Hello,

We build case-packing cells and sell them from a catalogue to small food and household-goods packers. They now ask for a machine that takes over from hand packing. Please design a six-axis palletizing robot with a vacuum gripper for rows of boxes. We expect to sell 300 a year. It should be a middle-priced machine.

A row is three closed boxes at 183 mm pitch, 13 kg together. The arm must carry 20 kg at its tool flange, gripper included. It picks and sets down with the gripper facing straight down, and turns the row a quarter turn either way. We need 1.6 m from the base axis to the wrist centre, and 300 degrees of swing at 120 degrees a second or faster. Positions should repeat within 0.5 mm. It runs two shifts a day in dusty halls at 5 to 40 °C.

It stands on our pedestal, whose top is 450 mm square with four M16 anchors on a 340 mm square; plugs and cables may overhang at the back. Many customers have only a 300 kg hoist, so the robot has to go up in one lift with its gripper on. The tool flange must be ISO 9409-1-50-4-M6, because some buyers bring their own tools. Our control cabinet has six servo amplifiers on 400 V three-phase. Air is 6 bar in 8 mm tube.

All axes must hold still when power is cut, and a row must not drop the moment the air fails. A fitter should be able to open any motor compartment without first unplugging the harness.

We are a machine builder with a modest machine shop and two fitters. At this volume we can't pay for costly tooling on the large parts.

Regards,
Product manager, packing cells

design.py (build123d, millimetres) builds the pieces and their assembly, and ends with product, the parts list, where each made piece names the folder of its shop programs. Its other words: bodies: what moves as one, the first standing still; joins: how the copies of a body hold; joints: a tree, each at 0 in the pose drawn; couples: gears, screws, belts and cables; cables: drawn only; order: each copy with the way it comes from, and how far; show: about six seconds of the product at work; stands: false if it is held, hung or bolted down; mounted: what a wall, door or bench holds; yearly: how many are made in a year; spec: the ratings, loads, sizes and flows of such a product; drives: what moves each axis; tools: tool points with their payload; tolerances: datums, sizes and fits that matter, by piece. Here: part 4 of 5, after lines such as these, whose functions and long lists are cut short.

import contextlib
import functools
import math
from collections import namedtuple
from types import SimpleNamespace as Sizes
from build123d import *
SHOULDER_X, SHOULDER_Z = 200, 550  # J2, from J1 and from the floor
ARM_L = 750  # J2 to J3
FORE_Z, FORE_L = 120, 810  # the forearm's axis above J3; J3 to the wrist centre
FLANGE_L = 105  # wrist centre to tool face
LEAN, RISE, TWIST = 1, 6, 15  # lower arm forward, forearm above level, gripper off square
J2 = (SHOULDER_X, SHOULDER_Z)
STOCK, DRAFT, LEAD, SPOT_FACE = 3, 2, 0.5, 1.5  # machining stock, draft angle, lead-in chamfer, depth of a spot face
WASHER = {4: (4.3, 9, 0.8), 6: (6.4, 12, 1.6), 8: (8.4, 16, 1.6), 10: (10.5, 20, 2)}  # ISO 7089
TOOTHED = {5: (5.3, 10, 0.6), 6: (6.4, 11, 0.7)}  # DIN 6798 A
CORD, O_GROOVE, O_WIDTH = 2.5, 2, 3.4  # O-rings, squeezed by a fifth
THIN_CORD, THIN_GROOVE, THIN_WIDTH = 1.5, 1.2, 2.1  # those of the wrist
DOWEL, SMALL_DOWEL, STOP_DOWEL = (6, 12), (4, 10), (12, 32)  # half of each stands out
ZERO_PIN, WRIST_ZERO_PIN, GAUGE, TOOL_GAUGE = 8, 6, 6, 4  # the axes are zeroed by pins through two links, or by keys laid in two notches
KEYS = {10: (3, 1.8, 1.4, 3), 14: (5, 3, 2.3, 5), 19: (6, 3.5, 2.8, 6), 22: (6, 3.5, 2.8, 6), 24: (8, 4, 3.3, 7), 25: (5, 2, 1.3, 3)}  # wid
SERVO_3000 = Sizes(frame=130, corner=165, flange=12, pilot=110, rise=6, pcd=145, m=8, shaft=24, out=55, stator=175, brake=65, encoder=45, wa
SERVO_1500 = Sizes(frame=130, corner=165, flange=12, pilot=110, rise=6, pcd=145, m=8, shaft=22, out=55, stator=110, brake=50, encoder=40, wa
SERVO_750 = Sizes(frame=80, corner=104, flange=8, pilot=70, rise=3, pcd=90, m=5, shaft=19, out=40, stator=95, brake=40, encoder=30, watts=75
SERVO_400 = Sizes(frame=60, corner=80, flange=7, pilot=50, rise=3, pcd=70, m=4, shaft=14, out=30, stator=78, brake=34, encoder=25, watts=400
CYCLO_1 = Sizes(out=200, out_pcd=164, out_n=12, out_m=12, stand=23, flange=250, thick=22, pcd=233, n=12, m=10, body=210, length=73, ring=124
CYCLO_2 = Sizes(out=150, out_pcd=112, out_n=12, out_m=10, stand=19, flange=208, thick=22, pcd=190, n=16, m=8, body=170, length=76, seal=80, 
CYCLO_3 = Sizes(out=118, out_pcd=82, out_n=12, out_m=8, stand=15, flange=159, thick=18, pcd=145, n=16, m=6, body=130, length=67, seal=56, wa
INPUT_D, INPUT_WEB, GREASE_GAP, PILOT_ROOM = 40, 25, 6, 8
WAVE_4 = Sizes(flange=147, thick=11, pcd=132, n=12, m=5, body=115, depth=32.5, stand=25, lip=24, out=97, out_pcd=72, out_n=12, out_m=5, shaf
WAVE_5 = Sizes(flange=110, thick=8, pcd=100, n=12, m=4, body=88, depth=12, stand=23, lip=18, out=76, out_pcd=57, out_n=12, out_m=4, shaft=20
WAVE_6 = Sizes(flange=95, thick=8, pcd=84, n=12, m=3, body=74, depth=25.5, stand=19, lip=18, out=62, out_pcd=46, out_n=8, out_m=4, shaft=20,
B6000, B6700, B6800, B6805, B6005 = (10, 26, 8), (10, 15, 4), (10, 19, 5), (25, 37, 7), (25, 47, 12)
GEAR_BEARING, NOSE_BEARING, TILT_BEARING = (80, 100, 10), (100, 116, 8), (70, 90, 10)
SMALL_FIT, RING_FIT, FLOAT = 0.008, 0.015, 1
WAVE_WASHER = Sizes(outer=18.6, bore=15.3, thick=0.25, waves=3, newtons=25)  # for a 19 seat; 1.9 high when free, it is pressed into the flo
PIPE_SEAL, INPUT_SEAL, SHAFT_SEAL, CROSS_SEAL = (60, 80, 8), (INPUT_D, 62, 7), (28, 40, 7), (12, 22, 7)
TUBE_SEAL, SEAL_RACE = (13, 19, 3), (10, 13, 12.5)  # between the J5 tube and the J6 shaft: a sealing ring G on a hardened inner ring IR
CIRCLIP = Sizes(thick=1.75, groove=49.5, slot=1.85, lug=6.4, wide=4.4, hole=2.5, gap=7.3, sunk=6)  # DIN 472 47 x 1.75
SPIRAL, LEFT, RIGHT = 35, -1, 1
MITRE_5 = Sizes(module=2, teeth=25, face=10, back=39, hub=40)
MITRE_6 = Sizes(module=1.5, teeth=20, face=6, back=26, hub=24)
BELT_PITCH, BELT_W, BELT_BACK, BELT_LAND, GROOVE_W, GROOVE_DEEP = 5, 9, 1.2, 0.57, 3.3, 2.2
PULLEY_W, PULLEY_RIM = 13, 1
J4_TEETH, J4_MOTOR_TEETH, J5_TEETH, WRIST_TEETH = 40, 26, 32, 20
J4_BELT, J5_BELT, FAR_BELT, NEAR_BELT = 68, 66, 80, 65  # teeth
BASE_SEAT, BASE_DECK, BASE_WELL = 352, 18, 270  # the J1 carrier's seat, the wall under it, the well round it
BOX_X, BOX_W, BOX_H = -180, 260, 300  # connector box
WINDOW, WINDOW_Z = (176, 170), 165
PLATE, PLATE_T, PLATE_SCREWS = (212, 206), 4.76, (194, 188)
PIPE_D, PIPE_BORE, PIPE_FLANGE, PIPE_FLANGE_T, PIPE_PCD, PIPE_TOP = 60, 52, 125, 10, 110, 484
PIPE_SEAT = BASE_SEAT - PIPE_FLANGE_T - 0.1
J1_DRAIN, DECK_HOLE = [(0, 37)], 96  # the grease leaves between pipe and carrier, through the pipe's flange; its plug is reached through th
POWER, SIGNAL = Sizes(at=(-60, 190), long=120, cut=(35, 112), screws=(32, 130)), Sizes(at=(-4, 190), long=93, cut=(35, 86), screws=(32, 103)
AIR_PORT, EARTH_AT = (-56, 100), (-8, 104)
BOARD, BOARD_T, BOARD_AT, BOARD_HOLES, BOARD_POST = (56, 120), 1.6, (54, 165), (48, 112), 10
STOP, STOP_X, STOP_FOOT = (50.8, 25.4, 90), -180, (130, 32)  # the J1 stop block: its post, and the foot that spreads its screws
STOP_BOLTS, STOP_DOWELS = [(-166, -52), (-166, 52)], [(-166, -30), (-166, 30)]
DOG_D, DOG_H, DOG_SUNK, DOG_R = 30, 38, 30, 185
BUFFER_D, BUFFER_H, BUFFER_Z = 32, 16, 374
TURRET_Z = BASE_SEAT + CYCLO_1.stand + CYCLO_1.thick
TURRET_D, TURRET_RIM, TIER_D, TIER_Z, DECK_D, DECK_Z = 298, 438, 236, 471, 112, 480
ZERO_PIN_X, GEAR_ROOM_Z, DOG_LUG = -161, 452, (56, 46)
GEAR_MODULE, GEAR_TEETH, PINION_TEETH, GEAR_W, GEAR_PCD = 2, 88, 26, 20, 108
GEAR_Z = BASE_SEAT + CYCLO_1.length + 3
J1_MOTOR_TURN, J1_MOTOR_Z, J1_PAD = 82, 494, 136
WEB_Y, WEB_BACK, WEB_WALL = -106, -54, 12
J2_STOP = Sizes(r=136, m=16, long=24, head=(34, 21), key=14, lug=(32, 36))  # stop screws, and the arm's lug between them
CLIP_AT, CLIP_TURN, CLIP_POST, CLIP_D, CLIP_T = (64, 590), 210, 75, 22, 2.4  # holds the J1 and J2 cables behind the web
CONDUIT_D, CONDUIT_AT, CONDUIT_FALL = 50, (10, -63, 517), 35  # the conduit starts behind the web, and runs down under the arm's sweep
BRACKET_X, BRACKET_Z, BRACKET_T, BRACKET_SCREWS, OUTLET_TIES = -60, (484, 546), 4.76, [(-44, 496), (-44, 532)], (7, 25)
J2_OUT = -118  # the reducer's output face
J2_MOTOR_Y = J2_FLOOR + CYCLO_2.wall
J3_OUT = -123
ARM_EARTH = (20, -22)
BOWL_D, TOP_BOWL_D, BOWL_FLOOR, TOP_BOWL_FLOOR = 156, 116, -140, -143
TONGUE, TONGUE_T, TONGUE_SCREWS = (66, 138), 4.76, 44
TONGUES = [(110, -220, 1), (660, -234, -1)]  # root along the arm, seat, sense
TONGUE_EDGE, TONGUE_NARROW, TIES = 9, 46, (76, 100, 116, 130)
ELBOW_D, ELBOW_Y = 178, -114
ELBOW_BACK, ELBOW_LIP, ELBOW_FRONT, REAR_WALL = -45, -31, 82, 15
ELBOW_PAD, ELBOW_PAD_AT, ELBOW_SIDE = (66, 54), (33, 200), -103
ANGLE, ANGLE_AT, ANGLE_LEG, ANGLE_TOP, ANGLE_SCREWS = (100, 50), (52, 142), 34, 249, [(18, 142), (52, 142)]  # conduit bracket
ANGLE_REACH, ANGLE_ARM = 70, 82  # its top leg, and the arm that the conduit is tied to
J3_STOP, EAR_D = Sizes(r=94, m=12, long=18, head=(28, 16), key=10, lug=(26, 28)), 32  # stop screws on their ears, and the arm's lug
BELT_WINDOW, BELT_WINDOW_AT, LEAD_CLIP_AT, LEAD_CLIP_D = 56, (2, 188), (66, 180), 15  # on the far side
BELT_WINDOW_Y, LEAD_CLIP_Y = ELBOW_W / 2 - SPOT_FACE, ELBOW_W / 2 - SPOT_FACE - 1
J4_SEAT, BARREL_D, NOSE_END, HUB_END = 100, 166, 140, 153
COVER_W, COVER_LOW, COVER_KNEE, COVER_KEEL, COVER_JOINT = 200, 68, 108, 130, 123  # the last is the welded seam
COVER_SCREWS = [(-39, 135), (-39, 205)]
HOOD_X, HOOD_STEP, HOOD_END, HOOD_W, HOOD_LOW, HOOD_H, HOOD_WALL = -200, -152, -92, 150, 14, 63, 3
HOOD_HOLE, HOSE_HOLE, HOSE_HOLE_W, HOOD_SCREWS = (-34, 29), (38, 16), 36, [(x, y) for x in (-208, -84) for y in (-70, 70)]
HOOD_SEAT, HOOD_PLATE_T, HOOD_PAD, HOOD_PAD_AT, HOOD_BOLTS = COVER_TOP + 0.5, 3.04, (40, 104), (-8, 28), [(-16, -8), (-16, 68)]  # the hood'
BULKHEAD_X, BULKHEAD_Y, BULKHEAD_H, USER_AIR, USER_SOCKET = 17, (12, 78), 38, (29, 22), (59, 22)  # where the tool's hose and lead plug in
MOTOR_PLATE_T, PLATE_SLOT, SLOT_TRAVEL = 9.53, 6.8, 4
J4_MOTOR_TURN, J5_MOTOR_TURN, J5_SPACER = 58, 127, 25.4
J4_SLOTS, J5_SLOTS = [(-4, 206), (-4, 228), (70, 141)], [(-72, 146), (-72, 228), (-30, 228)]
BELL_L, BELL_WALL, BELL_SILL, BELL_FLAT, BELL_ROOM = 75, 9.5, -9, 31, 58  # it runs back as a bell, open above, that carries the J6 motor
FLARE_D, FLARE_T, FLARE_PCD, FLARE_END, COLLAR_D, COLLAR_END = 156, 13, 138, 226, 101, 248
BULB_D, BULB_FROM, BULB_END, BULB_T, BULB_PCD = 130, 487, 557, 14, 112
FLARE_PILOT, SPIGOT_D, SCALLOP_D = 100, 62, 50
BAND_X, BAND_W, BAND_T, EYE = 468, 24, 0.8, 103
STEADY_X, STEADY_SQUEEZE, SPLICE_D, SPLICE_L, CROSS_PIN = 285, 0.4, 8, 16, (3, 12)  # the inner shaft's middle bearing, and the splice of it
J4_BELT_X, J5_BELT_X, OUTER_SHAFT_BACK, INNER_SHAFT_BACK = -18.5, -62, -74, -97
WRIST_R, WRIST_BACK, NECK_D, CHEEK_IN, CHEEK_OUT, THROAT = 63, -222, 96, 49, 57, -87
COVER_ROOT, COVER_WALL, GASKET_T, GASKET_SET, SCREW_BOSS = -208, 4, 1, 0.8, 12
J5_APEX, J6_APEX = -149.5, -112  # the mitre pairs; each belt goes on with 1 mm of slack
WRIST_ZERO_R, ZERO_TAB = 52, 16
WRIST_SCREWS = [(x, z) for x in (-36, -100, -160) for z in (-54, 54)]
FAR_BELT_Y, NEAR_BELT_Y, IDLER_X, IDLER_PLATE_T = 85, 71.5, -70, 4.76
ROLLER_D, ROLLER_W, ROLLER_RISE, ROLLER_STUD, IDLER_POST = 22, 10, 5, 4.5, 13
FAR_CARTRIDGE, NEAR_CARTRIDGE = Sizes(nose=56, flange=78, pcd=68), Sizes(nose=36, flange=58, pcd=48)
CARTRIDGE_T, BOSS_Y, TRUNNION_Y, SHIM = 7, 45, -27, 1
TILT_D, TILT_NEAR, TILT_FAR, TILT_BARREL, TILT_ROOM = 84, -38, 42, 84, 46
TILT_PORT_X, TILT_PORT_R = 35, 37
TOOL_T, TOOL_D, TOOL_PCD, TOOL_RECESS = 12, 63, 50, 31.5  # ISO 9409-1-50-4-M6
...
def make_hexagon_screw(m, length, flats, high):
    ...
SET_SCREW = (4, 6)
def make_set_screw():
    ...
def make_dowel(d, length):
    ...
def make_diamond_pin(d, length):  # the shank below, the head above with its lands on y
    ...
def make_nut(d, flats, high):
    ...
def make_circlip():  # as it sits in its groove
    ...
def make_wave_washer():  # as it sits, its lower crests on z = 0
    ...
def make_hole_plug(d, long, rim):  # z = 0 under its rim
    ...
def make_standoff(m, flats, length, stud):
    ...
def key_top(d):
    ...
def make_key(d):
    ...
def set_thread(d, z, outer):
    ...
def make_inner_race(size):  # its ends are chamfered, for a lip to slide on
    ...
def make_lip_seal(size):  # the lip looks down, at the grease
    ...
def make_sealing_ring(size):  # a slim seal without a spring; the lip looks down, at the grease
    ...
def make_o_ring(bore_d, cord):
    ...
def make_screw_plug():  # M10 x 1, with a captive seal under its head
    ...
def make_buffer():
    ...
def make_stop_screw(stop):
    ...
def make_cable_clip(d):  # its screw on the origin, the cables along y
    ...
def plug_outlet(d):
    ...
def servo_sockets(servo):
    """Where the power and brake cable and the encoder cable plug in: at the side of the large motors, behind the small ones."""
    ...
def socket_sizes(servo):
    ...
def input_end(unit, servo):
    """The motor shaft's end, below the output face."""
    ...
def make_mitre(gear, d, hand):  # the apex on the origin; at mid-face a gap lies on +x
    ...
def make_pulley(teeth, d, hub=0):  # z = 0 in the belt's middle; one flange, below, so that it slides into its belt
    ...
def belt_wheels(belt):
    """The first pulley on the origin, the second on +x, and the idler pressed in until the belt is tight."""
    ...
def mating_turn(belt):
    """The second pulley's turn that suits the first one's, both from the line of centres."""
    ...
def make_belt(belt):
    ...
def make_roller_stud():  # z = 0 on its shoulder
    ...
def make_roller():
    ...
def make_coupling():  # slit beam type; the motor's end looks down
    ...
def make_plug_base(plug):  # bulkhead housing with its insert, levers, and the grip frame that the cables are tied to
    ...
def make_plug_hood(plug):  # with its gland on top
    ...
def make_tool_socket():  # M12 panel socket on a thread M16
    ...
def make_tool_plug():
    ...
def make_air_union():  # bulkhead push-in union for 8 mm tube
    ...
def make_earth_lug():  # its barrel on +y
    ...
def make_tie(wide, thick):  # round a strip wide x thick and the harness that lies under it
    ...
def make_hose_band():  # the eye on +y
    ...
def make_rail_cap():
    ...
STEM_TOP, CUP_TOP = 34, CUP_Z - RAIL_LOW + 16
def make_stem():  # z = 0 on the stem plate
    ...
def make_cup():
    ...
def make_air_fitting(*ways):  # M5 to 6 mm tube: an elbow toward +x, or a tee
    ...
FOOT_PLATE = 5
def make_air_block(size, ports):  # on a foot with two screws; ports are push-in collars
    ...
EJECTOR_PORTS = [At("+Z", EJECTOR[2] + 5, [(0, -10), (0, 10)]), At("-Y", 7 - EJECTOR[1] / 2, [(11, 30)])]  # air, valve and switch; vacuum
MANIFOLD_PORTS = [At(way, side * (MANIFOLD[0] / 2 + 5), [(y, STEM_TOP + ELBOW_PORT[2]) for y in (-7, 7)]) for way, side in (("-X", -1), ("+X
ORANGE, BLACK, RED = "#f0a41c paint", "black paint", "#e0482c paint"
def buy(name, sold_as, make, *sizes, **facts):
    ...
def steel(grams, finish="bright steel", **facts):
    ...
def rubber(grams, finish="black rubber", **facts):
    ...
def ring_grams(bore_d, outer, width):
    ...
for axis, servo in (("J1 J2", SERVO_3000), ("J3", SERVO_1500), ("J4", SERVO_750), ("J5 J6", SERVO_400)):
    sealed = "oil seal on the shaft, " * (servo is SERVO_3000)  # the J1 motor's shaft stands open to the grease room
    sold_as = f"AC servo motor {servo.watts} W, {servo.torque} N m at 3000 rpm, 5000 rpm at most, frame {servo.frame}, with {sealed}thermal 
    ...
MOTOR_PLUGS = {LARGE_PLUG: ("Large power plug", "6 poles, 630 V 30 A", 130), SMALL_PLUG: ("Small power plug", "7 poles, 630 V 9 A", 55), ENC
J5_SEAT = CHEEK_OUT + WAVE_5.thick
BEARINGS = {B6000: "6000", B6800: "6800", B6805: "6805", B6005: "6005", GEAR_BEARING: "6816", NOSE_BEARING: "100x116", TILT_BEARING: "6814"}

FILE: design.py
for name, gear, d, hand, grams in (("J5 drive mitre", MITRE_5, 25, LEFT, 130), ("J5 cross mitre", MITRE_5, 10, RIGHT, 200), ("J6 mitre", MITRE_6, 10, LEFT, 40), ("J6 mating mitre", MITRE_6, 10, RIGHT, 40)):
    sold_as = f"spiral mitre gear module {gear.module}, {gear.teeth} teeth, {'left' if hand == LEFT else 'right'} hand, case-hardened and lapped with its mate, bore {d}, keyway"
    buy(name, sold_as, make_mitre, gear, d, hand, **steel(grams, "blackened steel", threads=set_thread(d, gear_key(gear), gear.hub)))

J4_HUB = 12
for name, teeth, d, hub in (("J4 motor pulley", J4_MOTOR_TEETH, 19, J4_HUB), ("J5 motor pulley", J5_TEETH, 14, 0), ("J5 shaft pulley", J5_TEETH, 25, 0), ("Wrist pulley", WRIST_TEETH, 10, 0)):
    screw = set_thread(d, -(PULLEY_W + hub) / 2, 36) if hub else set_thread(d, 0, 2 * (pitch_r(teeth) - BELT_LAND - GROOVE_DEEP))
    buy(name, f"timing pulley HTD 5M, {teeth} teeth, 9 mm belt, one flange, bore {d}, keyway", make_pulley, teeth, d, hub, material="aluminium 6061", finish="aluminium", grams=round(ring_grams(d, 2 * pitch_r(teeth), PULLEY_W + hub / 2) / 3), threads=screw)

Belt = namedtuple("Belt", "teeth first second turn span")  # turn: of the first pulley; span: between fixed pulleys, with an idler
BELTS = {"J4 belt": Belt(J4_BELT, J4_TEETH, J4_MOTOR_TEETH, -J4_MOTOR_TURN, 0), "J5 motor belt": Belt(J5_BELT, J5_TEETH, J5_TEETH, -J5_MOTOR_TURN, 0),
         "J5 wrist belt": Belt(FAR_BELT, WRIST_TEETH, WRIST_TEETH, 0, -J5_APEX), "J6 wrist belt": Belt(NEAR_BELT, WRIST_TEETH, WRIST_TEETH, 0, -J6_APEX)}
for name, belt in BELTS.items():
    buy(name, f"timing belt round-tooth 5 mm, 9 wide, endless, {belt.teeth * BELT_PITCH} long, {belt.teeth} teeth", make_belt, belt, **rubber(round(belt.teeth * 0.15), flexible=True))

for name, size in (("Pipe seal", PIPE_SEAL), ("Input seal", INPUT_SEAL), ("Shaft seal", SHAFT_SEAL), ("Cross shaft seal", CROSS_SEAL)):
    buy(name, "rotary shaft seal {} x {} x {}, type A, nbr".format(*size), make_lip_seal, size, **rubber(size[1] ** 2 // 150))
buy("Tube seal", "rotary shaft seal {} x {} x {}, sealing ring type G, nbr".format(*TUBE_SEAL), make_sealing_ring, TUBE_SEAL, **rubber(1))
buy("Seal race", "inner ring IR {} x {} x {}, hardened and ground".format(*SEAL_RACE), make_inner_race, SEAL_RACE, **steel(ring_grams(*SEAL_RACE), "ground steel"))
for name, m, flats, length, stud in (("Long post", 6, 10, CLIP_POST, 15), ("Board post", 3, 5.5, BOARD_POST, 6), ("Idler post", 4, 8, IDLER_POST, ROLLER_STUD)):
    buy(name, f"male-female hexagon standoff M{m} x {length} + {stud}, steel", make_standoff, m, flats, length, stud,
        **steel(flats**2 * length * 0.0068, "zinc steel", threads=threads(UP, m, stud, True) + threads(At("+Z", length), m, 2 * m)))
SEAL_RACE_X = INNER_BEARING_X + B6800[2]
INNER_SPACER = FORE_L + J6_APEX - MITRE_6.back - SEAL_RACE_X - SEAL_RACE[2]
for name, kind, size in (("Small shim", "shim ring", (10.1, 14, SHIM)), ("Large shim", "ground spacer ring", (25.1, 31, CIRCLIP.sunk + SHIM)), ("Gear spacer", "spacer sleeve", (10.1, 12.5, INNER_SPACER)),
                         ("Shaft end washer", "large washer", (8.4, 32, 3)), ("Rail sleeve", "spacer sleeve", RAIL_SLEEVE), ("Bearing spacer", "spacer sleeve", (25.1, 28, OUTER_SHOULDERS[0] - ELBOW_BACK - 2 * B6805[2])),
                         ("Pulley spacer", "spacer sleeve", (25.1, 28, ELBOW_BACK - J5_BELT_X - PULLEY_W / 2)), ("Coupling spacer", "spacer sleeve", (10.1, 12.5, OUTER_SHAFT_BACK - COUPLING_X - 17))):
    buy(name, "{} {:g} x {:g} x {:g}, steel".format(kind, *size), make_ring, *size, **steel(ring_grams(*size)))
for m, size in WASHER.items():
    buy(f"Washer M{m}", f"ISO7089 M{m}", make_ring, *size, **({"finish": ORANGE} if m > 6 else {}))
for m, size in TOOTHED.items():
    buy(f"Lock washer M{m}", f"toothed lock washer DIN 6798 A {size[0]}", make_ring, *size, **steel(0.3, "zinc steel"))
for name, d in (("Small key", 10), ("Low key", 25)):
    buy(name, f"parallel key form A, {KEYS[d][0]} x {KEYS[d][3]} x 10", make_key, d, **steel(KEYS[d][0] * KEYS[d][3] * 0.068))
buy("Set screw", "ISO4026 M{}x{}".format(*SET_SCREW), make_set_screw)
for name, size in (("Tool dowel", (6, 16)), ("Stop dowel", STOP_DOWEL), ("Cross pin", CROSS_PIN)):
    buy(name, "ISO2338 {}x{}".format(*size), make_dowel, *size)
for name, size in (("Link dowel", DOWEL), ("Flange dowel", SMALL_DOWEL)):
    buy(name, "diamond locating pin {} x {}, hardened and ground, shank p6, head e7".format(*size), make_diamond_pin, *size, **steel(0.8 * ring_grams(0, *size), "ground steel"))
buy("Circlip", "bore circlip DIN 472 47 x 1.75, groove 49.5 x 1.85", make_circlip, material="spring steel", finish="blackened steel", grams=6.5, flexible=True)
buy("Wave washer", "wave spring washer for bearing 626, {outer} x {bore} x {thick}, {newtons} N".format(**vars(WAVE_WASHER)), make_wave_washer, material="spring steel", finish="bright steel", grams=0.17, flexible=True)
buy("Window plug", f"ribbed hole plug {BELT_WINDOW}", make_hole_plug, BELT_WINDOW, 6, 3, material="LDPE", finish="black plastic", grams=6)
buy("Pin hole plug", f"ribbed hole plug {WRIST_ZERO_PIN}", make_hole_plug, WRIST_ZERO_PIN, 6, 1.5, material="LDPE", finish="black plastic", grams=0.2)
buy("Stem nut", "ISO4035 M10x1", make_nut, 10, 16, 5)
buy("Clip screw", "ISO4017 M6x12", make_hexagon_screw, 6, 12, 10, 4)
buy("Nut M6", "ISO4032 M6", make_nut, 6, 10, 5.2)
buy("Earth stud", "ISO4762 M6x16", make_cap_screw, 6, 16)
buy("Earth lug", "crimped ring lug M6 for 2.5 mm2, tinned copper", make_earth_lug, material="copper", finish="tin", grams=2)
buy("Grease plug", "screw plug M10x1 with captive NBR seal, steel, hexagon socket 5", make_screw_plug, **steel(7.3, "zinc steel", threads=threads(UP, 10, 8, True, 1)))
buy("Buffer", f"polyurethane stop buffer {BUFFER_D} x {BUFFER_H} on a steel stud M8", make_buffer, material="steel and polyurethane", finish="black plastic", grams=30, threads=threads(UP, 8, 10, True))
for name, stop, grams in (("Stop screw", J2_STOP, 115), ("Elbow stop screw", J3_STOP, 52)):
    buy(name, "stop screw M{} x {}, class 12.9, head jacketed in polyurethane {} x {}".format(stop.m, stop.long, *stop.head), make_stop_screw, stop,
        **steel(grams, "#d89a28 plastic", threads=threads(UP, stop.m, stop.long, True)))
for name, d, grams in (("Cable clip", CLIP_D, 16), ("Lead clip", LEAD_CLIP_D, 12)):
    buy(name, f"rubber-lined P-clip DIN 3016, {d} x 15, for M6", make_cable_clip, d, **steel(grams, "black rubber"))
buy("Roller stud", "belt tension roller 22 x 10 with two sealed ball races, on a stud M4", make_roller_stud, **steel(5, threads=threads(UP, 4, ROLLER_STUD, True)))
buy("Roller", "belt tension roller 22 x 10 with two sealed ball races, on a stud M4", make_roller, **steel(24))
buy("Coupling", "beam coupling 32 x 34, bores 10 and 14, keyways", make_coupling, material="aluminium 7075", finish="aluminium", grams=60, threads=set_thread(14, -9, 32) + set_thread(10, 9, 32))
for name, plug, insert, grams in (("Connector", SIGNAL, "size 16B, 72 poles and earth, 250 V 10 A", (260, 320)),
                                  ("Power connector", POWER, "size 24B, modular: 6 poles 690 V 40 A, 12 poles 500 V 16 A, 12 poles 250 V 10 A, and earth", (340, 420))):
    for part, make, share in zip(("base", "hood"), (make_plug_base, make_plug_hood), grams):
        buy(f"{name} {part}", "heavy-duty rectangular connector, " + insert, make, plug, material="aluminium", finish="grey paint", grams=share)
TOOL_SOCKET = "round connector M12, 5 poles, 60 V 4 A: panel socket with its plug"
buy("Tool socket", TOOL_SOCKET, make_tool_socket, material="brass", finish="nickel", grams=22, threads=threads(UP, 16, 12, True, 1))
buy("Tool plug", TOOL_SOCKET, make_tool_plug, material="TPU", finish="black plastic", grams=12)
buy("Tool socket nut", "thin nut M16x1 of the socket", make_nut, 16, 19, 4, material="brass", finish="nickel", grams=4, threads=threads(At("+Z", 4), 16, 4, pitch=1))
buy("Air union", "bulkhead push-in union, 8 mm tube", make_air_union, material="brass", finish="nickel", grams=30, threads=threads(UP, 16, 20, True, 1))
buy("Air union nut", "thin nut M16x1 of the union", make_nut, 16, 19, 4, material="brass", finish="nickel", grams=4, threads=threads(At("+Z", 4), 16, 4, pitch=1))
buy("Harness tie", "stainless steel cable tie 4.6 x 250", make_tie, TONGUE_NARROW, TONGUE_T, material="stainless steel", finish="stainless steel", grams=3, flexible=True)
buy("Loop tie", "stainless steel cable tie 4.6 x 200", make_tie, ANGLE_LEG, BRACKET_T, material="stainless steel", finish="stainless steel", grams=3, flexible=True)
buy("Hose band", "stainless band clamp 93 x 24 with clamp screw, and a hose eye on an M6 stud", make_hose_band, material="stainless steel", finish="stainless steel", grams=65, flexible=True)  # only the band bends; the eye and its stud are rigid
buy("Rail cap", "ribbed tube plug 63.5 x 31.75", make_rail_cap, material="LDPE", finish="#b4ccd8 plastic", grams=11)
SUCKER = "bellows suction cup 40 mm, silicone, on a hollow stem M10x1 with a flow valve that shuts if the cup is open"
buy("Suction stem", SUCKER, make_stem, material="brass", finish="nickel", grams=70,
    threads=threads(At("+Z", STEM_TOP), 10, STEM_TOP + STEM_PLATE_T, True, 1) + threads(At("+Z", STEM_TOP), 5, 6))
buy("Suction cup", SUCKER, make_cup, material="silicone rubber", finish="#a83828 rubber", grams=5)
buy("Air elbow", "push-in elbow M5, 6 mm tube", make_air_fitting, "+X", material="brass", finish="nickel", grams=8, threads=threads(UP, 5, 4, True))
buy("Air tee", "push-in swivel tee M5, 6 mm tube", make_air_fitting, "+X", "-X", material="brass", finish="nickel", grams=12, threads=threads(UP, 5, 4, True))
buy("Ejector", "compact vacuum ejector, 1.5 mm nozzle, with suction and blow-off valves 24 V 1 W, check valve and vacuum switch", make_air_block, EJECTOR, EJECTOR_PORTS, material="aluminium", finish="grey plastic", grams=210)
buy("Vacuum manifold", "vacuum manifold with filter, four ports for 6 mm tube", make_air_block, MANIFOLD, MANIFOLD_PORTS, material="aluminium", finish="aluminium", grams=190)

# ================================================================ where each copy goes, in the order of assembly
# The harness is pulled in after the links are joined, and before clips, plugs, ties, cover, hood and connector plate go on
# The grease is weighed in last, through one plug with the other open, to four fifths of each room; those of the wrist take a fluid grease, NLGI 00
FLOOR = Location()
ARM = Pos(SHOULDER_X, 0, SHOULDER_Z) * Rot(0, LEAN, 0)
ELBOW = ARM * Pos(0, 0, ARM_L) * Rot(0, -LEAN - RISE, 0)
FORE = ELBOW * Pos(0, 0, FORE_Z)
WRIST = FORE * Pos(FORE_L, 0, 0)
TILT = WRIST * Rot(0, 90 + RISE, 0)
TOOL = TILT * Pos(FLANGE_L, 0, 0) * Rot(0, -90, 0) * Rot(0, 0, TWIST)
X, Y, Z, BACK, NEAR, DOWN = (1, 0, 0), (0, 1, 0), (0, 0, 1), (-1, 0, 0), (0, -1, 0), (0, 0, -1)
PLACES, BODIES, JOINS, ORDER = {}, {"base": []}, [], [[]]


def spot(frame, *xyz):
    return [round(v, 4) for v in (frame * Pos(*xyz)).position]


def toward(frame, way):
    return [round(v, 6) for v in (frame * Pos(*way)).position - frame.position]


def seats(frame, *at):
    return [frame * place for place in At(*at).places]


def seat(frame, way, level, where=(0, 0), turn=0):
    return seats(frame, way, level, [where])[0] * Rot(0, 0, turn)


def copy(name, body, place):
    PLACES.setdefault(name, []).append(place)
    BODIES.setdefault(body, []).append(f"{name}-{len(PLACES[name])}")
    return BODIES[body][-1]


def step(names, frame, way, travel):
    ORDER[-1].append({"put": names, **({"in_place": way} if isinstance(way, str) else {"from": toward(frame, way), "travel": travel} if ORDER[-1] else {})})
    return names


def by_path(frame, *moves):
    """What was put last comes round a corner: the moves lead from its place outward."""
    ORDER[-1][-1] = {"put": ORDER[-1][-1]["put"], "path": [toward(frame, move) for move in moves]}


def put(name, body, places, way=Z, travel=60):
    """Copies of a piece, all from the same way in the first one's coordinates."""
    if isinstance(places, Location):
        return step([copy(name, body, places)], places, way, travel)[0]
    return step([copy(name, body, place) for place in places], places[0], way, travel)


@contextlib.contextmanager
def aside(name, frame, way, travel, **screwed):
    """A group that is built on the bench, and then goes on as one."""
    ORDER.append([])
    yield
    steps = ORDER.pop()
    ORDER[-1].append({"group": name, "steps": steps})
    step(["@" + name], frame, way, travel)
    ORDER[-1][-1].update(screwed)


def screws(m, length, body, places, washer=False, toothed=False, button=False, painted=False, travel=0):
    """Cap screws are class 12.9; they and the set screws go in with thread locker. Toothed washers cut through paint, and earth what they hold."""
    if washer or toothed:
        put(f"Lock washer M{m}" if toothed else f"Washer M{m}", body, places, travel=travel or 40)
        places = [place * Pos(0, 0, (TOOTHED if toothed else WASHER)[m][2]) for place in places]
    kind, code, make = ("Button screw", "ISO7380", make_button_screw) if button else ("Painted screw" if painted else "Cap screw", "ISO4762", make_cap_screw)
    return put(buy(f"{kind} M{m}x{length}", f"{code} M{m}x{length}", make, m, length, **({"finish": ORANGE} if painted else {})), body, places, travel=travel or length + 40)


def pocket_screws(way, level, spots):
    """The forearm's screws drop into their pockets from the side, and then go home."""
    for where in spots:
        screws(6, 25, "forearm", seats(FORE, way, level, [where]))
        by_path(FORE, (int(way[0] + "28"), 0, 0), (0, 2 * where[0], 2 * where[1]))


def bearing(size, place, outer_body, inner_body, shaft, way=Z, travel=60):
    """Its inner ring is pressed on the shaft."""
    rings = step([copy(f"Bearing {BEARINGS[size]} outer", outer_body, place), copy(f"Bearing {BEARINGS[size]} inner", inner_body, place)], place, way, travel)
    pressed(rings[1], shaft)


def pressed(*pairs):
    JOINS.extend([a, b, "press"] for a, b in zip(pairs[::2], pairs[1::2]))


def o_ring(bore_d, body, place, cord=CORD, rise=O_GROOVE / 2):
    return put(buy(f"O ring {bore_d}" if cord == CORD else f"Thin O ring {bore_d}", f"ORING {bore_d}x{cord}", make_o_ring, bore_d, cord), body, place * Pos(0, 0, rise))


def gland_ring(bore_d, body, place, housing, thin=False):
    """An O-ring that is squeezed in the gland under a face."""
    pressed(o_ring(bore_d, body, place, THIN_CORD if thin else CORD, -(THIN_WIDTH if thin else O_WIDTH) / 2), housing)


def dowel(name, body, place, size, housing):
    pressed(put(name, body, place * Pos(0, 0, -size[1] / 2), travel=size[1]), housing)  # tight in H7


def diamond_pin(name, body, axis, where, size, housing):
    """It stands at a spot on the face round a pilot, with its lands across the radius: the pilot centres, and the pin only clocks."""
    dowel(name, body, axis * Pos(*where, 0) * Rot(0, 0, math.degrees(math.atan2(where[1], where[0]))), size, housing)


def motor(servo, body, rotor_body, place, turn=0, key=0, travel=80):
    """The four parts of a servo; turn points its sockets, key turns its shaft."""
    fixed = [copy(f"{servo.name} {part}", body, place * Rot(0, 0, turn)) for part in ("stator", "brake", "encoder")]
    MOTORS[rotor_body] = (servo, body, place * Rot(0, 0, turn), fixed[0], rotor := copy(f"{servo.name} rotor", rotor_body, place * Rot(0, 0, key)))
    step([*fixed, rotor], place, DOWN, travel)


def motor_screws(servo, body, place, length):
    screws(servo.m, length, body, seats(place, "-Z", -servo.flange, motor_bolts(servo)), travel=servo.stator + servo.brake + length)


def plug_in(rotor, turn):
    """A motor's power and encoder plugs; turn points their cables."""
    servo, body, place, _, _ = MOTORS[rotor]
    for k, (socket, d) in enumerate(zip(servo_sockets(servo), socket_sizes(servo))):
        put(MOTOR_PLUGS[d][0], body, plug := place * socket.places[0] * Rot(0, 0, turn), travel=20)
        OUTLETS[rotor, k] = plug * Pos(*plug_outlet(d))


def reducer(axis, place, case, output, shaft, way, output_turn=0, input_turn=0, travel=120):
    parts = (("case", case, 0), ("output", output, output_turn), ("input", shaft, input_turn))
    return step([copy(f"{axis} reducer {part}", body, place * Rot(0, 0, turn)) for part, body, turn in parts], place, way, travel)


def radial(place, radius):
    return place * Pos(radius, 0, 0) * Rot(0, 90, 0)


def keyed(name, body, place, d, z=0, way=Z, key=True, path=()):
    """A key, the hub over it, and the set screw that bears on the key; z is their place in the hub."""
    if key:
        put("Low key" if d == 25 else "Small key", body, radial(place * Pos(0, 0, z), d / 2 - KEYS[d][1]), travel=15)
    hub = put(name, body, place, way, 50)
    if path:
        by_path(*path)
    put("Set screw", body, radial(place * Pos(0, 0, z), key_top(d) + SET_SCREW[1]), travel=22)
    return hub


def cross_drive(name, housing, shaft_name, body, shaft_body, place, gear_name, gear, belt_y, turn=0):
    """A cross shaft in its cartridge, with two bearings, a lip seal and a shimmed mitre gear; place is the pair's apex."""
    (low, high), turning = bearing_seats(gear, belt_y), place * Rot(0, 0, turn)
    with aside(name, place, Z, 110, lead=round(math.pi * gear.module * gear.teeth / math.tan(math.radians(SPIRAL))), at=spot(place, 0, 0, 0)):  # spiral teeth turn as they go into mesh
        cartridge = put(housing, body, place)
        pressed(put("Cross shaft seal", body, place * Pos(0, 0, seal_seat(high))), cartridge)
        shaft = put(shaft_name, shaft_body, turning, travel=90)
        bearing(B6000, place * Pos(0, 0, low), body, shaft_body, shaft, DOWN)
        bearing(B6000, place * Pos(0, 0, high - B6000[2]), body, shaft_body, shaft)
        put("Small shim", shaft_body, place * Pos(0, 0, gear.back), DOWN)
        mitre = keyed(gear_name, shaft_body, turning, 10, gear_key(gear), DOWN)
        put("Small shim", shaft_body, place * Pos(0, 0, high))
    return mitre


def cyclo_joint(axis, unit, servo, frame, centre, out, body, output_body, output_turn, sockets):
    """A reducer in its boss, and the motor on its axis with seal, O-ring and draw bolt."""
    face, rotor = seat(frame, "-Y", out, centre), f"{axis} rotor"
    flange = face * Pos(0, 0, -unit.length - GREASE_GAP - unit.wall)
    recess = flange * Pos(0, 0, PILOT_ROOM) * Rot(180, 0, 0)
    gland_ring(unit.body, body, face * Pos(0, 0, -unit.stand - unit.thick), BODIES[body][0])
    reducer(axis, face, body, output_body, rotor, Z, output_turn)
    screws(unit.m, 5 * round((unit.thick + 1.8 * unit.m) / 5), body, seats(face, "+Z", -unit.stand, case_bolts(unit)), painted=True)
    pressed(put("Input seal", body, recess * Pos(0, 0, -INPUT_SEAL[2])), BODIES[body][0])
    o_ring(servo.pilot - 6, body, recess)
    motor(servo, body, rotor, flange, sockets, travel=230)
    motor_screws(servo, body, flange, 25)
    screws(8, 40, rotor, [face * Pos(0, 0, input_end(unit, servo) + INPUT_WEB)])
    o_ring(unit.seal, output_body, face * Pos(0, 0, -O_GROOVE))


MOTORS, OUTLETS, FLIP = {}, {}, Rot(180, 0, 0)

# ---------------------------------------------------------------- base and J1
put("Base", "base", FLOOR)
PIPE = Pos(0, 0, PIPE_SEAT)
put("Cable pipe", "base", PIPE)
screws(5, 14, "base", seats(PIPE, "+Z", PIPE_FLANGE_T - 5, PIPE_SCREWS), travel=150)
for place in seats(FLOOR, "+Z", BOX_H, STOP_DOWELS):
    dowel("Stop dowel", "base", place, STOP_DOWEL, "Base-1")
put("Stop block", "base", FLOOR, travel=100)
screws(12, 50, "base", seats(FLOOR, "+Z", BOX_H + STOP_FOOT[1], STOP_BOLTS), travel=120)

for way, side in (("+Y", 1), ("-Y", -1)):
    put("Buffer", "base", seat(FLOOR, way, side * STOP[1] / 2, (-DOG_R, BUFFER_Z)))

J1_FACE, J1_FLANGE = seat(FLOOR, "-Z", BASE_SEAT), seat(FLOOR, "-Z", J1_MOTOR_Z, J1_MOTOR)
PINION = seat(FLOOR, "+Z", GEAR_Z, J1_MOTOR, J1_MOTOR_TURN + 180 + 180 / PINION_TEETH + J1_MOTOR_TURN * GEAR_TEETH / PINION_TEETH)
with aside("turret", FLOOR, Z, 160):
    turret = put("Turret", "turret", FLOOR)
    pressed(put("Pipe seal", "turret", Pos(0, 0, DECK_Z - PIPE_SEAL[2])), turret)
    gland_ring(CYCLO_1.body, "turret", seat(FLOOR, "-Z", TURRET_Z), turret)
    with aside("J1 reducer", FLOOR, DOWN, 90):
        reducer("J1", J1_FACE, "turret", "base", "J1 gear", Z)
        put("Centre gear", "J1 gear", Pos(0, 0, GEAR_Z))
        screws(6, 20, "J1 gear", seats(FLOOR, "+Z", GEAR_Z + GEAR_W - 9, GEAR_BOLTS))
        bearing(GEAR_BEARING, Pos(0, 0, GEAR_ROOM_Z), "turret", "J1 gear", "Centre gear-1")
    screws(CYCLO_1.m, 40, "turret", seats(J1_FACE, "+Z", -CYCLO_1.stand, case_bolts(CYCLO_1)))
    o_ring(CYCLO_1.seal, "base", J1_FACE * Pos(0, 0, -O_GROOVE))
    put("Stop dog", "turret", seat(FLOOR, "-Z", TURRET_Z + DOG_SUNK, (DOG_R, 0)))
    screws(10, 80, "turret", seats(FLOOR, "-Z", TURRET_Z - DOG_H, [(DOG_R, 0)]))
screws(CYCLO_1.out_m, 40, "base", seats(FLOOR, "-Z", BASE_SEAT - BASE_DECK, CARRIER_BOLTS), travel=380)
put("Grease plug", "base", seats(PIPE, "-Z", 0, J1_DRAIN), travel=380)
o_ring(SERVO_3000.pilot - 6, "turret", Pos(*J1_MOTOR, J1_MOTOR_Z - PILOT_ROOM))
with aside("J1 motor", FLOOR, Z, 100):
    motor(SERVO_3000, "turret", "J1 rotor", J1_FLANGE, 0, -PINION.orientation.Z)
    put("Pinion", "J1 rotor", PINION, DOWN)
    END_WASHER = PINION * Pos(0, 0, PINION_SEAT) * Rot(180, 0, 0)
    put("Shaft end washer", "J1 rotor", END_WASHER)
    screws(8, 20, "J1 rotor", [END_WASHER * Pos(0, 0, 3)])
motor_screws(SERVO_3000, "turret", J1_FLANGE, 25)
put("Grease plug", "turret", seats(FLOOR, "+Z", J1_PLUG_Z, J1_PLUGS), travel=20)

# ---------------------------------------------------------------- J2 and the lower arm
cyclo_joint("J2", CYCLO_2, SERVO_3000, FLOOR, J2, J2_OUT, "turret", "lower arm", -LEAN, 90)
put("Grease plug", "turret", seats(FLOOR, "+Y", J2_MOTOR_Y, J2_PLUGS))
put("Stop screw", "turret", seats(FLOOR, "-Y", WEB_Y + SPOT_FACE, J2_STOP_SEATS))
put("Conduit plate", "turret", Pos(0, WEB_Y, 0) * Rot(0, -90, 0), NEAR)
screws(5, 12, "turret", seats(FLOOR, "-Y", WEB_Y - BRACKET_T, BRACKET_SCREWS), button=True)
CLIP = seat(FLOOR, "+Y", WEB_BACK - SPOT_FACE + CLIP_POST, CLIP_AT, CLIP_TURN)
put("Long post", "turret", CLIP * Pos(0, 0, -CLIP_POST), travel=20)
with aside("pinned arm", ARM, NEAR, 60):  # the pins are pressed on the bench, over an anvil in each bowl, so that no force goes through the reducers' bearings
    arm = put("Lower arm", "lower arm", ARM)
    for z, out, unit in ((0, J2_OUT, CYCLO_2), (ARM_L, J3_OUT, CYCLO_3)):
        diamond_pin("Link dowel", "lower arm", seat(ARM, "+Y", out, (0, z)), out_dowel(unit)[0], DOWEL, arm)
put("Grease plug", "lower arm", [seat(ARM, "-Y", *where) for where in ARM_PLUGS], travel=130)
screws(CYCLO_2.out_m, 40, "lower arm", seats(ARM, "-Y", BOWL_FLOOR, out_bolts(CYCLO_2)), washer=True, painted=True, travel=130)

# ---------------------------------------------------------------- elbow, with J3 and J4
J4_FACE = seat(FORE, "+X", J4_SEAT)
with aside("elbow", ELBOW, Y, 60):
    put("Elbow housing", "elbow", ELBOW)
    cyclo_joint("J3", CYCLO_3, SERVO_1500, ELBOW, (0, 0), J3_OUT, "elbow", "lower arm", -LEAN - RISE, 0)
    for way, side in (("+X", 1), ("-X", -1)):
        put("Grease plug", "elbow", seats(ELBOW, way, side * J3_PLUG_X, J3_PLUG))
    put("Elbow stop screw", "elbow", seats(ELBOW, "-Y", ELBOW_Y + SPOT_FACE, J3_STOP_SEATS))
    with aside("J4 reducer", FORE, X, 140):
        reducer("J4", J4_FACE, "elbow", "forearm", "J4 input", Z)
        J4_PULLEY = seat(FORE, "-X", J4_INPUT_X)
        put("J4 pulley", "J4 input", J4_PULLEY)
        screws(4, 90, "J4 input", seats(J4_PULLEY, "+Z", J4_PULLEY_L, ring(WAVE_4.end_pcd, 6, 30)))
    put("Nose ring", "elbow", J4_FACE)
    screws(WAVE_4.m, 30, "elbow", seats(J4_FACE, "+Z", WAVE_4.thick + NOSE_GRIP, case_bolts(WAVE_4)))
    with aside("forearm hub", FORE, X, 60):
        hub = put("Forearm hub", "forearm", seat(FORE, "+X", HUB_X))
        bearing(NOSE_BEARING, seat(FORE, "+X", NOSE_END - NOSE_BEARING[2]), "elbow", "forearm", hub, DOWN)
        diamond_pin("Link dowel", "forearm", seat(FORE, "+X", HUB_END), FLARE_DOWEL[0], DOWEL, hub)
    screws(WAVE_4.out_m, 20, "forearm", seats(FORE, "+X", HUB_X + HUB_WEB, out_bolts(WAVE_4)))
screws(CYCLO_3.out_m, 35, "lower arm", seats(ARM, "-Y", TOP_BOWL_FLOOR, out_bolts(CYCLO_3, (0, ARM_L))), washer=True, painted=True, travel=130)

# ---------------------------------------------------------------- forearm, with the shafts for J5 and J6
HALF_TOOTH = 180 / MITRE_6.teeth
OUTER, INNER = seat(FORE, "+X", 0), seat(FORE, "+X", 0, turn=HALF_TOOTH)
with aside("shafts", FORE, X, 260):
    put("Outer shaft", "J5 shaft", OUTER)
    with aside("inner shaft", INNER, Z, 760):
        tail, place = put("Inner shaft tail", "J6 shaft", INNER), OUTER * Pos(0, 0, STEADY_X)
        _, inner, damper = step([copy("Bearing 6700 outer", "J5 shaft", place), copy("Bearing 6700 inner", "J6 shaft", place), copy("Damping ring", "J5 shaft", place)], place, Z, 30)
        front = put("Inner shaft", "J6 shaft", INNER)
        pressed(inner, tail, tail, front, put("Cross pin", "J6 shaft", radial(INNER * Pos(0, 0, CROSS_PIN_X), -CROSS_PIN[1] / 2), travel=16), front)
    put("Wave washer", "J5 shaft", OUTER * Pos(0, 0, WASHER_SEAT_X - FLOAT), DOWN)
    bearing(B6800, OUTER * Pos(0, 0, OUTER_SHAFT_BACK), "J5 shaft", "J6 shaft", tail, DOWN)
    bearing(B6800, OUTER * Pos(0, 0, INNER_BEARING_X), "J5 shaft", "J6 shaft", front)
    pressed(put("Seal race", "J6 shaft", INNER * Pos(0, 0, SEAL_RACE_X)), front)
    pressed(put("Tube seal", "J5 shaft", seat(FORE, "-X", OUTER_SHAFT_END - FLOAT), DOWN), "Outer shaft-1")
bearing(B6805, OUTER * Pos(0, 0, OUTER_SHOULDERS[0] - B6805[2]), "J4 input", "J5 shaft", "Outer shaft-1", DOWN, 100)
put("Bearing spacer", "J5 shaft", OUTER * Pos(0, 0, ELBOW_BACK + B6805[2]), DOWN, 90)
# The J4 belt is fed in slack through the cap's hole, and held open through the window in the far wall while its motor goes in
put("J4 belt", "elbow", seat(FORE, "+X", J4_BELT_X, turn=J4_MOTOR_TURN), "threaded")
BELL_BACK = ELBOW_BACK - BELL_L - BELL_WALL
put("Bearing cap", "elbow", OUTER * Pos(0, 0, ELBOW_BACK), DOWN, 80)
screws(6, 100, "elbow", seats(ELBOW, "-X", BELL_BACK, CAP_BOLTS[:-1]))
screws(6, 16, "elbow", seats(ELBOW, "-X", ELBOW_BACK, CAP_BOLTS[-1:]), travel=110)
bearing(B6805, OUTER * Pos(0, 0, ELBOW_BACK), "elbow", "J5 shaft", "Outer shaft-1", DOWN, 100)
with aside("pinned tube", FORE, X, 560):
    diamond_pin("Link dowel", "forearm", seat(FORE, "+X", BULB_END), BULB_DOWEL[0], DOWEL, put("Forearm", "forearm", FORE))
pocket_screws("+X", HUB_END + FLARE_T, FLARE_BOLTS)
pressed(put("Shaft seal", "forearm", seat(FORE, "-X", FRONT_BEARING_X - 1), DOWN, 110), "Forearm-1")
bearing(B6005, OUTER * Pos(0, 0, FRONT_BEARING_X), "forearm", "J5 shaft", "Outer shaft-1", travel=100)
put("Circlip", "forearm", OUTER * Pos(0, 0, FRONT_BEARING_X + B6005[2]), "opened")
put("Large shim", "J5 shaft", OUTER * Pos(0, 0, FRONT_BEARING_X + B6005[2]), travel=90)
j5_drive_mitre = keyed("J5 drive mitre", "J5 shaft", seat(WRIST, "-X", J5_APEX), 25, gear_key(MITRE_5), DOWN)
put("Gear spacer", "J6 shaft", INNER * Pos(0, 0, SEAL_RACE_X + SEAL_RACE[2]))
j6_drive_mitre = keyed("J6 mitre", "J6 shaft", seat(WRIST, "-X", J6_APEX, turn=-HALF_TOOTH), 10, gear_key(MITRE_6), DOWN)

# ---------------------------------------------------------------- wrist
with aside("wrist housing", WRIST, X, 150):
    gland_ring(SPIGOT_D, "forearm", seat(FORE, "-X", BULB_END), wrist := put("Wrist housing", "forearm", WRIST))
    for way, side, apex, size in (("+Y", 1, J5_APEX, FAR_CARTRIDGE), ("-Y", -1, J6_APEX, NEAR_CARTRIDGE)):
        gland_ring(size.nose, "forearm", seat(WRIST, way, side * CHEEK_OUT, (apex, 0)), wrist, thin=True)
    put("Grease plug", "forearm", seats(WRIST, "-Y", -CHEEK_OUT, WRIST_PLUG))
    put("Grease plug", "forearm", seats(WRIST, "+Y", CHEEK_OUT, WRIST_OUTLET))
    pressed(put("Pin hole plug", "forearm", seat(WRIST, "-Y", -CHEEK_OUT, (-WRIST_ZERO_R, 0))), wrist)
pocket_screws("-X", BULB_END - BULB_T, BULB_BOLTS)
J5_FACE, J6_FACE = seat(WRIST, "-Y", J5_SEAT), seat(TILT, "+X", J6_SEAT)
with aside("tilt body", TILT, X, 140):
    gland_ring(WAVE_6.body, "tilt body", J6_FACE, put("Tilt body", "tilt body", TILT), thin=True)
    o_ring(TILT_ROOM, "tilt body", seat(TILT, "-Y", TRUNNION_Y), THIN_CORD, -THIN_GROOVE / 2)
    for way, side in (("+Z", 1), ("-Z", -1)):
        put("Grease plug", "tilt body", seat(TILT, way, side * TILT_PORT_R, (TILT_PORT_X, 0)))
J5_INPUT_TURN, TRUNNION_TURN = mating_turn(BELTS["J5 wrist belt"]), mating_turn(BELTS["J6 wrist belt"]) + 90 + RISE
J6_INPUT_TURN = HALF_TOOTH - TRUNNION_TURN
reducer("J5", J5_FACE, "forearm", "tilt body", "J5 input", DOWN, -90 - RISE, J5_INPUT_TURN)
screws(WAVE_5.m, 16, "forearm", seats(WRIST, "+Y", J5_SEAT, case_bolts(WAVE_5)))
j5_pulley = keyed("Wrist pulley", "J5 input", seat(WRIST, "+Y", FAR_BELT_Y, turn=-J5_INPUT_TURN), 10)
with aside("J6 reducer", TILT, X, 90):
    reducer("J6", J6_FACE, "tilt body", "tool", "J6 input", Z, -90 - TWIST, J6_INPUT_TURN)
    j6_mitre = keyed("J6 mitre", "J6 input", seat(TILT, "+X", 0, turn=J6_INPUT_TURN), 10, gear_key(MITRE_6), DOWN)
screws(WAVE_6.m, 14, "tilt body", seats(J6_FACE, "+Z", WAVE_6.thick, case_bolts(WAVE_6)))
trunnion_mitre = cross_drive("trunnion", "Trunnion", "Near shaft", "tilt body", "J6 trunnion shaft", seat(TILT, "-Y", 0), "J6 mating mitre", MITRE_6, NEAR_BELT_Y, TRUNNION_TURN)
screws(4, 80, "tilt body", seats(TILT, "-Y", TRUNNION_Y - TRUNNION_GRIP, TILT_BOLTS))
bearing(TILT_BEARING, seat(WRIST, "-Y", TILT_BEARING[2] - CHEEK_OUT), "forearm", "tilt body", "Trunnion-1")
trunnion_pulley = keyed("Wrist pulley", "J6 trunnion shaft", seat(TILT, "-Y", -NEAR_BELT_Y, turn=TRUNNION_TURN), 10)
far_mitre = cross_drive("far cross shaft", "Far cartridge", "Far shaft", "forearm", "J5 cross shaft", seat(WRIST, "+Y", 0, (J5_APEX, 0)), "J5 cross mitre", MITRE_5, FAR_BELT_Y)
near_mitre = cross_drive("near cross shaft", "Near cartridge", "Near shaft", "forearm", "J6 cross shaft", seat(WRIST, "-Y", 0, (J6_APEX, 0)), "J6 mating mitre", MITRE_6, NEAR_BELT_Y)
IDLERS, CROSS_PULLEYS = {}, {}
for axis, way, side, apex, size, belt_y, post, cover in (("J5", "+Y", 1, J5_APEX, FAR_CARTRIDGE, FAR_BELT_Y, IDLER_POST, "Far cover"), ("J6", "-Y", -1, J6_APEX, NEAR_CARTRIDGE, NEAR_BELT_Y, 0, "Near cover")):
    screws(4, 12, "forearm", seats(WRIST, way, side * (CHEEK_OUT + CARTRIDGE_T - 3), ring(size.pcd, 4, 45, (apex, 0))))
    # The belt slides onto the pulley whose flange is inboard; the other pulley follows, flange outboard
    put(belt := f"{axis} wrist belt", "forearm", seat(WRIST, "-Y", side * belt_y, (apex, 0)), (0, 0, -side), 30)
    CROSS_PULLEYS[axis] = keyed("Wrist pulley", f"{axis} cross shaft", seat(WRIST, way, side * belt_y, (apex, 0)) * FLIP, 10, way=DOWN)
    plate = seat(WRIST, way, side * CHEEK_OUT, (IDLER_X, belt_wheels(BELTS[belt])[1][0][1]), 90 + 90 * side)
    IDLERS[axis] = plate * Pos(0, 0, IDLER_PLATE_T + post)
    with aside(f"{axis} idler", plate, Y, 10):
        put("Tension plate", "forearm", plate)
        if post:
            put("Idler post", "forearm", plate * Pos(0, 0, IDLER_PLATE_T))
        step([copy("Roller stud", "forearm", IDLERS[axis]), copy("Roller", f"{axis} idler", IDLERS[axis])], plate, Z, 30)
    screws(4, 12, "forearm", seats(WRIST, way, side * (CHEEK_OUT + IDLER_PLATE_T), IDLER_BOLTS), washer=True)
    put("Wrist gasket", "forearm", seat(WRIST, way, side * CHEEK_OUT))
    put(cover, "forearm", seat(WRIST, way, side * (CHEEK_OUT + GASKET_SET)))
    screws(4, 16, "forearm", seats(WRIST, way, side * (CHEEK_OUT + GASKET_SET + COVER_GRIP), WRIST_SCREWS))
TOOL_FLANGE = TOOL * Pos(0, 0, TOOL_T) * Rot(180, 0, 0)
with aside("pinned flange", TOOL_FLANGE, Z, 60):
    flange = put("Tool flange", "tool", TOOL_FLANGE)
    diamond_pin("Flange dowel", "tool", TOOL_FLANGE * FLIP, out_dowel(WAVE_6, turn=180)[0], SMALL_DOWEL, flange)
    pressed(put("Tool dowel", "tool", TOOL_FLANGE * Pos(*TOOL_DOWEL[0], TOOL_T - 8)), flange)  # m6 in H7
screws(4, 16, "tool", seats(TOOL_FLANGE, "+Z", TOOL_GRIP, out_bolts(WAVE_6)))


# ---------------------------------------------------------------- wrist motors, behind the elbow
def belt_motor(axis, servo, centre, turn, belt, belt_x, slots, spacer=0, hub=0):
    """A motor with its plate and pulley; the pulley slides into the belt."""
    level, key = ELBOW_BACK - spacer, turn + mating_turn(BELTS[belt])
    flange = seat(ELBOW, "+X", level - MOTOR_PLATE_T, centre)
    with aside(f"{axis} motor", ELBOW, BACK, 90):
        put(f"{axis} motor plate", "elbow", ELBOW * Pos(level, 0, 0))
        motor(servo, "elbow", f"{axis} rotor", flange, key=key)
        motor_screws(servo, "elbow", flange, 16)
        keyed(f"{axis} motor pulley", f"{axis} rotor", seat(ELBOW, "+X", belt_x, centre, key), servo.shaft, -(PULLEY_W + hub) / 2 * bool(hub), key=False)
    screws(6, 50 if spacer else 20, "elbow", seats(ELBOW, "-X", level - MOTOR_PLATE_T, slots), washer=True, travel=200)


belt_motor("J4", SERVO_750, J4_MOTOR, J4_MOTOR_TURN, "J4 belt", J4_BELT_X, J4_SLOTS, hub=J4_HUB)
pressed(put("Window plug", "elbow", seat(ELBOW, "+Y", BELT_WINDOW_Y, BELT_WINDOW_AT)), "Elbow housing-1")
put("Pulley spacer", "J5 shaft", OUTER * Pos(0, 0, J5_BELT_X + PULLEY_W / 2), DOWN, 100)
# The pulley and the belt come in through the bell's window, behind the shafts' ends
THROUGH_WINDOW = (FORE, (INNER_SHAFT_BACK - J5_BELT_X - PULLEY_W / 2 - 1, 0, 0), (0, *polar(160, J5_MOTOR_TURN)))
j5_shaft_pulley = keyed("J5 shaft pulley", "J5 shaft", OUTER * Pos(0, 0, J5_BELT_X) * FLIP, 25, path=THROUGH_WINDOW)
put("J5 motor belt", "elbow", seat(FORE, "+X", J5_BELT_X, turn=J5_MOTOR_TURN))
by_path(*THROUGH_WINDOW)
put("J5 motor spacer", "elbow", ELBOW * Pos(ELBOW_BACK, 0, 0), BACK, 90)
belt_motor("J5", SERVO_400, J5_MOTOR, J5_MOTOR_TURN, "J5 motor belt", J5_BELT_X, J5_SLOTS, J5_SPACER)
put("Coupling spacer", "J6 shaft", INNER * Pos(0, 0, COUPLING_X + 17), DOWN)
keyed("Coupling", "J6 shaft", INNER * Pos(0, 0, COUPLING_X), 10, 9, DOWN)
J6_FLANGE = seat(FORE, "+X", BELL_BACK)
motor(SERVO_400, "elbow", "J6 shaft", J6_FLANGE, key=HALF_TOOTH, travel=130)
motor_screws(SERVO_400, "elbow", J6_FLANGE, 16)
put("Set screw", "J6 shaft", radial(INNER * Pos(0, 0, COUPLING_X - 9), key_top(SERVO_400.shaft) + SET_SCREW[1]), travel=90)

# ---------------------------------------------------------------- cover, harness fittings and connectors
for rotor, turn in (("J1 rotor", 0), ("J2 rotor", 45), ("J3 rotor", 0), ("J4 rotor", -90), ("J5 rotor", -90), ("J6 shaft", -90)):
    plug_in(rotor, turn)
put("Cable clip", "turret", CLIP, Y)
put("Clip screw", "turret", CLIP * Pos(0, 0, CLIP_T), travel=16)
JOINS += [[tie, "Conduit plate-1", "tie"] for tie in put("Loop tie", "turret", [OUTLET * Pos(-CONDUIT_D / 2, 0, s) * Rot(0, 0, 90) for s in OUTLET_TIES], "tied")]
LEAD_CLIP = seat(ELBOW, "+Y", LEAD_CLIP_Y + CLIP_T, LEAD_CLIP_AT)
put("Lead clip", "elbow", LEAD_CLIP * FLIP, DOWN)
put("Clip screw", "elbow", LEAD_CLIP)
HOOD_PLATE, HOOD = ELBOW * Pos(0, 0, HOOD_SEAT) * Rot(0, 0, 90), ELBOW * Pos(0, 0, HOOD_SEAT + HOOD_PLATE_T)
USER_PORTS = [seat(ELBOW, "+X", BULKHEAD_X, (y, HOOD_SEAT + z)) for y, z in (USER_AIR, USER_SOCKET)]
put("Hood plate", "elbow", HOOD_PLATE)
screws(6, 12, "elbow", seats(HOOD, "+Z", 0, HOOD_BOLTS), toothed=True, button=True)
put("Air union", "elbow", USER_PORTS[0])
step([copy("Tool socket", "elbow", USER_PORTS[1]), copy("Tool plug", "elbow", USER_PORTS[1])], USER_PORTS[1], Z, 30)
for name, place in zip(("Air union nut", "Tool socket nut"), USER_PORTS):
    put(name, "elbow", place * Pos(0, 0, -HOOD_PLATE_T) * FLIP, travel=22)
with aside("motor cover", ELBOW, BACK, 280):
    put("Cover top", "elbow", ELBOW)
    put("Cover trough", "elbow", ELBOW, DOWN)
    put("Cover end", "elbow", ELBOW, BACK)
    JOINS += [["Cover top-1", "Cover trough-1", "weld"], ["Cover end-1", "Cover top-1", "weld"], ["Cover end-1", "Cover trough-1", "weld"]]  # TIG, ground flush
for way, side in (("-Y", -1), ("+Y", 1)):
    screws(5, 10, "elbow", seats(ELBOW, way, side * COVER_W / 2, COVER_SCREWS), toothed=True, button=True)
put("Cable hood", "elbow", HOOD, travel=80)
screws(4, 6, "elbow", seats(HOOD, "+Z", HOOD_WALL, HOOD_SCREWS), button=True, travel=80)
put("Conduit bracket", "elbow", ELBOW, NEAR, 90)
screws(6, 16, "elbow", seats(ELBOW, "-Y", ELBOW_SIDE - BRACKET_T, ANGLE_SCREWS), button=True)
LOOP_Y, LOOP_TIES = ELBOW_SIDE - BRACKET_T + ANGLE_REACH - ANGLE_LEG / 2, (30, 54)
JOINS += [[tie, "Conduit bracket-1", "tie"] for tie in put("Loop tie", "elbow", seats(ELBOW, "-X", LOOP_TIES[0], [(LOOP_Y, ANGLE_TOP)]) + seats(ELBOW, "-X", LOOP_TIES[1], [(LOOP_Y, ANGLE_TOP)]), "tied")]
ARM_LUG = seat(ARM, "-Y", BOWL_FLOOR - TOOTHED[6][2], ARM_EARTH)
put("Lock washer M6", "lower arm", seat(ARM, "-Y", BOWL_FLOOR, ARM_EARTH), travel=90)
put("Earth lug", "lower arm", ARM_LUG, travel=90)
screws(6, 12, "lower arm", [ARM_LUG * Pos(0, 0, 0.8)], travel=90)
for root, y, way in TONGUES:
    place = seat(ARM, "-Y", y, (0, root), 90 - 90 * way)
    tongue = put("Cable tongue", "lower arm", place)
    screws(5, 12, "lower arm", seats(place, "+Z", TONGUE_T, tongue_screws(0, 1)), toothed=True, button=True)
    JOINS += [[tie, tongue, "tie"] for tie in put("Harness tie", "lower arm", [place * Pos(0, -s, 0) * Rot(90, 0, 0) for s in TIES], "tied")]
JOINS.append([put("Hose band", "forearm", seat(FORE, "+X", BAND_X), "opened"), "Forearm-1", "clamp"])

PLATE_X = BOX_X - GASKET_SET
PANEL = PLATE_X - PLATE_T
EARTH = seat(FLOOR, "+X", PLATE_X, EARTH_AT, -55)
BOARD_PLACE = seat(FLOOR, "+X", PLATE_X + BOARD_POST, BOARD_AT)
put("Plate gasket", "base", seat(FLOOR, "-X", BOX_X, (0, WINDOW_Z)))
with aside("connector plate", FLOOR, BACK, 60):
    put("Connector plate", "base", Pos(PLATE_X, 0, 0))
    put("Board post", "base", seats(FLOOR, "+X", PLATE_X, BOARD_BOLTS))
    put("Battery board", "base", BOARD_PLACE)
    screws(3, 6, "base", seats(BOARD_PLACE, "+Z", BOARD_T, grid(*BOARD_HOLES)))
    for name, plug in (("Power connector", POWER), ("Connector", SIGNAL)):
        place = seat(FLOOR, "-X", PANEL, plug.at)
        step([copy(f"{name} base", "base", place), copy(f"{name} hood", "base", place)], place, Z, 40)
    screws(4, 8, "base", seats(FLOOR, "-X", PANEL - 4, PLUG_BOLTS), travel=120)
    put("Air union", "base", seat(FLOOR, "-X", PANEL, AIR_PORT))
    put("Air union nut", "base", seat(FLOOR, "+X", PLATE_X, AIR_PORT))
    put("Earth stud", "base", seat(FLOOR, "-X", PANEL, EARTH_AT))
    for name, level in (("Lock washer M6", 0), ("Earth lug", 0.7), ("Nut M6", 1.5)):
        put(name, "base", EARTH * Pos(0, 0, level))
screws(5, 14, "base", seats(FLOOR, "-X", PANEL, PLATE_BOLTS), toothed=True, travel=120)

# ---------------------------------------------------------------- gripper
STEM_PLATE = TOOL * Pos(0, 0, RAIL_LOW)
FITTINGS = {(x, y): STEM_PLATE * Pos(x, y, STEM_TOP) * Rot(0, 0, 90 if y < 0 else -90) for x, y in STEMS}

with aside("gripper", TOOL, DOWN, 40):
    put("Stem plate", "tool", STEM_PLATE)
    for place in seats(STEM_PLATE, "+Z", 0, STEMS):
        step([copy("Suction stem", "tool", place), copy("Suction cup", "tool", place)], place, DOWN, 60)
    put("Stem nut", "tool", seats(STEM_PLATE, "+Z", 0, STEMS))
    put("Air elbow", "tool", [place for (_, y), place in FITTINGS.items() if abs(y) > BOX_PITCH])
    put("Air tee", "tool", [place for (_, y), place in FITTINGS.items() if abs(y) < BOX_PITCH])
    put("Ejector", "tool", STEM_PLATE * Pos(0, EJECTOR_Y, 0))
    put("Vacuum manifold", "tool", STEM_PLATE * Pos(0, MANIFOLD_Y, 0))
    screws(4, 12, "tool", seats(STEM_PLATE, "+Z", FOOT_PLATE, EJECTOR_BOLTS + MANIFOLD_BOLTS))
    for turn in (0, 180):
        side = TOOL * Rot(0, 0, turn) * Pos(RAIL_X, 0, 0)
        row, wall = [(y, SIDE_SCREW_Z) for y in SIDE_SCREWS], RAIL[0] / 2 - RAIL_WALL
        with aside(f"rail {turn // 180 + 1}", side, Z, 80):
            rail = put("Rail", "tool", side * Pos(0, 0, -ADAPTER_T))
            for way, end in (("+Y", 1), ("-Y", -1)):
                pressed(put("Rail cap", "tool", seat(side, way, end * RAIL_L / 2, (0, RAIL_LOW + RAIL[1] / 2))), rail)
            put("Side plate", "tool", side * Pos(RAIL[0] / 2, 0, 0), X)
            screws(6, 45, "tool", seats(side, "+X", RAIL[0] / 2 + SIDE_T, row), washer=True)
            put("Rail sleeve", "tool", seats(side, "-X", wall, row))
            put("Nut M6", "tool", seats(side, "-X", wall - RAIL_SLEEVE[2], row), travel=20)
    screws(6, 12, "tool", seats(STEM_PLATE, "+Z", RAIL_WALL, RAIL_END_SPOTS), travel=90)
    put("Adapter", "tool", TOOL)
    pressed(put("Centring plug", "tool", TOOL), "Adapter-1")
    screws(6, 80, "tool", seats(TOOL, "+Z", -ADAPTER_SINK, RAIL_SPOTS))
screws(6, 20, "tool", seats(TOOL, "-Z", ADAPTER_SINK - 1 - ADAPTER_T, TOOL_BOLTS), travel=200)

# ================================================================ harness and hoses
Station = namedtuple("Station", "body point way")


def station(body, frame, point, way):
    return Station(body, Vector(spot(frame, *point)), Vector(toward(frame, way)).normalized())


def bends(body, frame, radius, *corners):
    """Stations along straight runs that are joined by arcs."""
    points, out = [Vector(c) for c in corners], []
    for a, b, c in zip(points, points[1:], points[2:]):
        before, after = (b - a).normalized(), (c - b).normalized()
        reach = radius * math.tan(math.radians(before.get_angle(after)) / 2)
        out += [(b - before * reach, before), (b + after * reach, after)]
    out = [(points[0], points[1] - points[0]), *out, (points[-1], points[-1] - points[-2])]
    return [station(body, frame, p, way) for k, (p, way) in enumerate(out) if k == 0 or (p - out[k - 1][0]).length > 3]
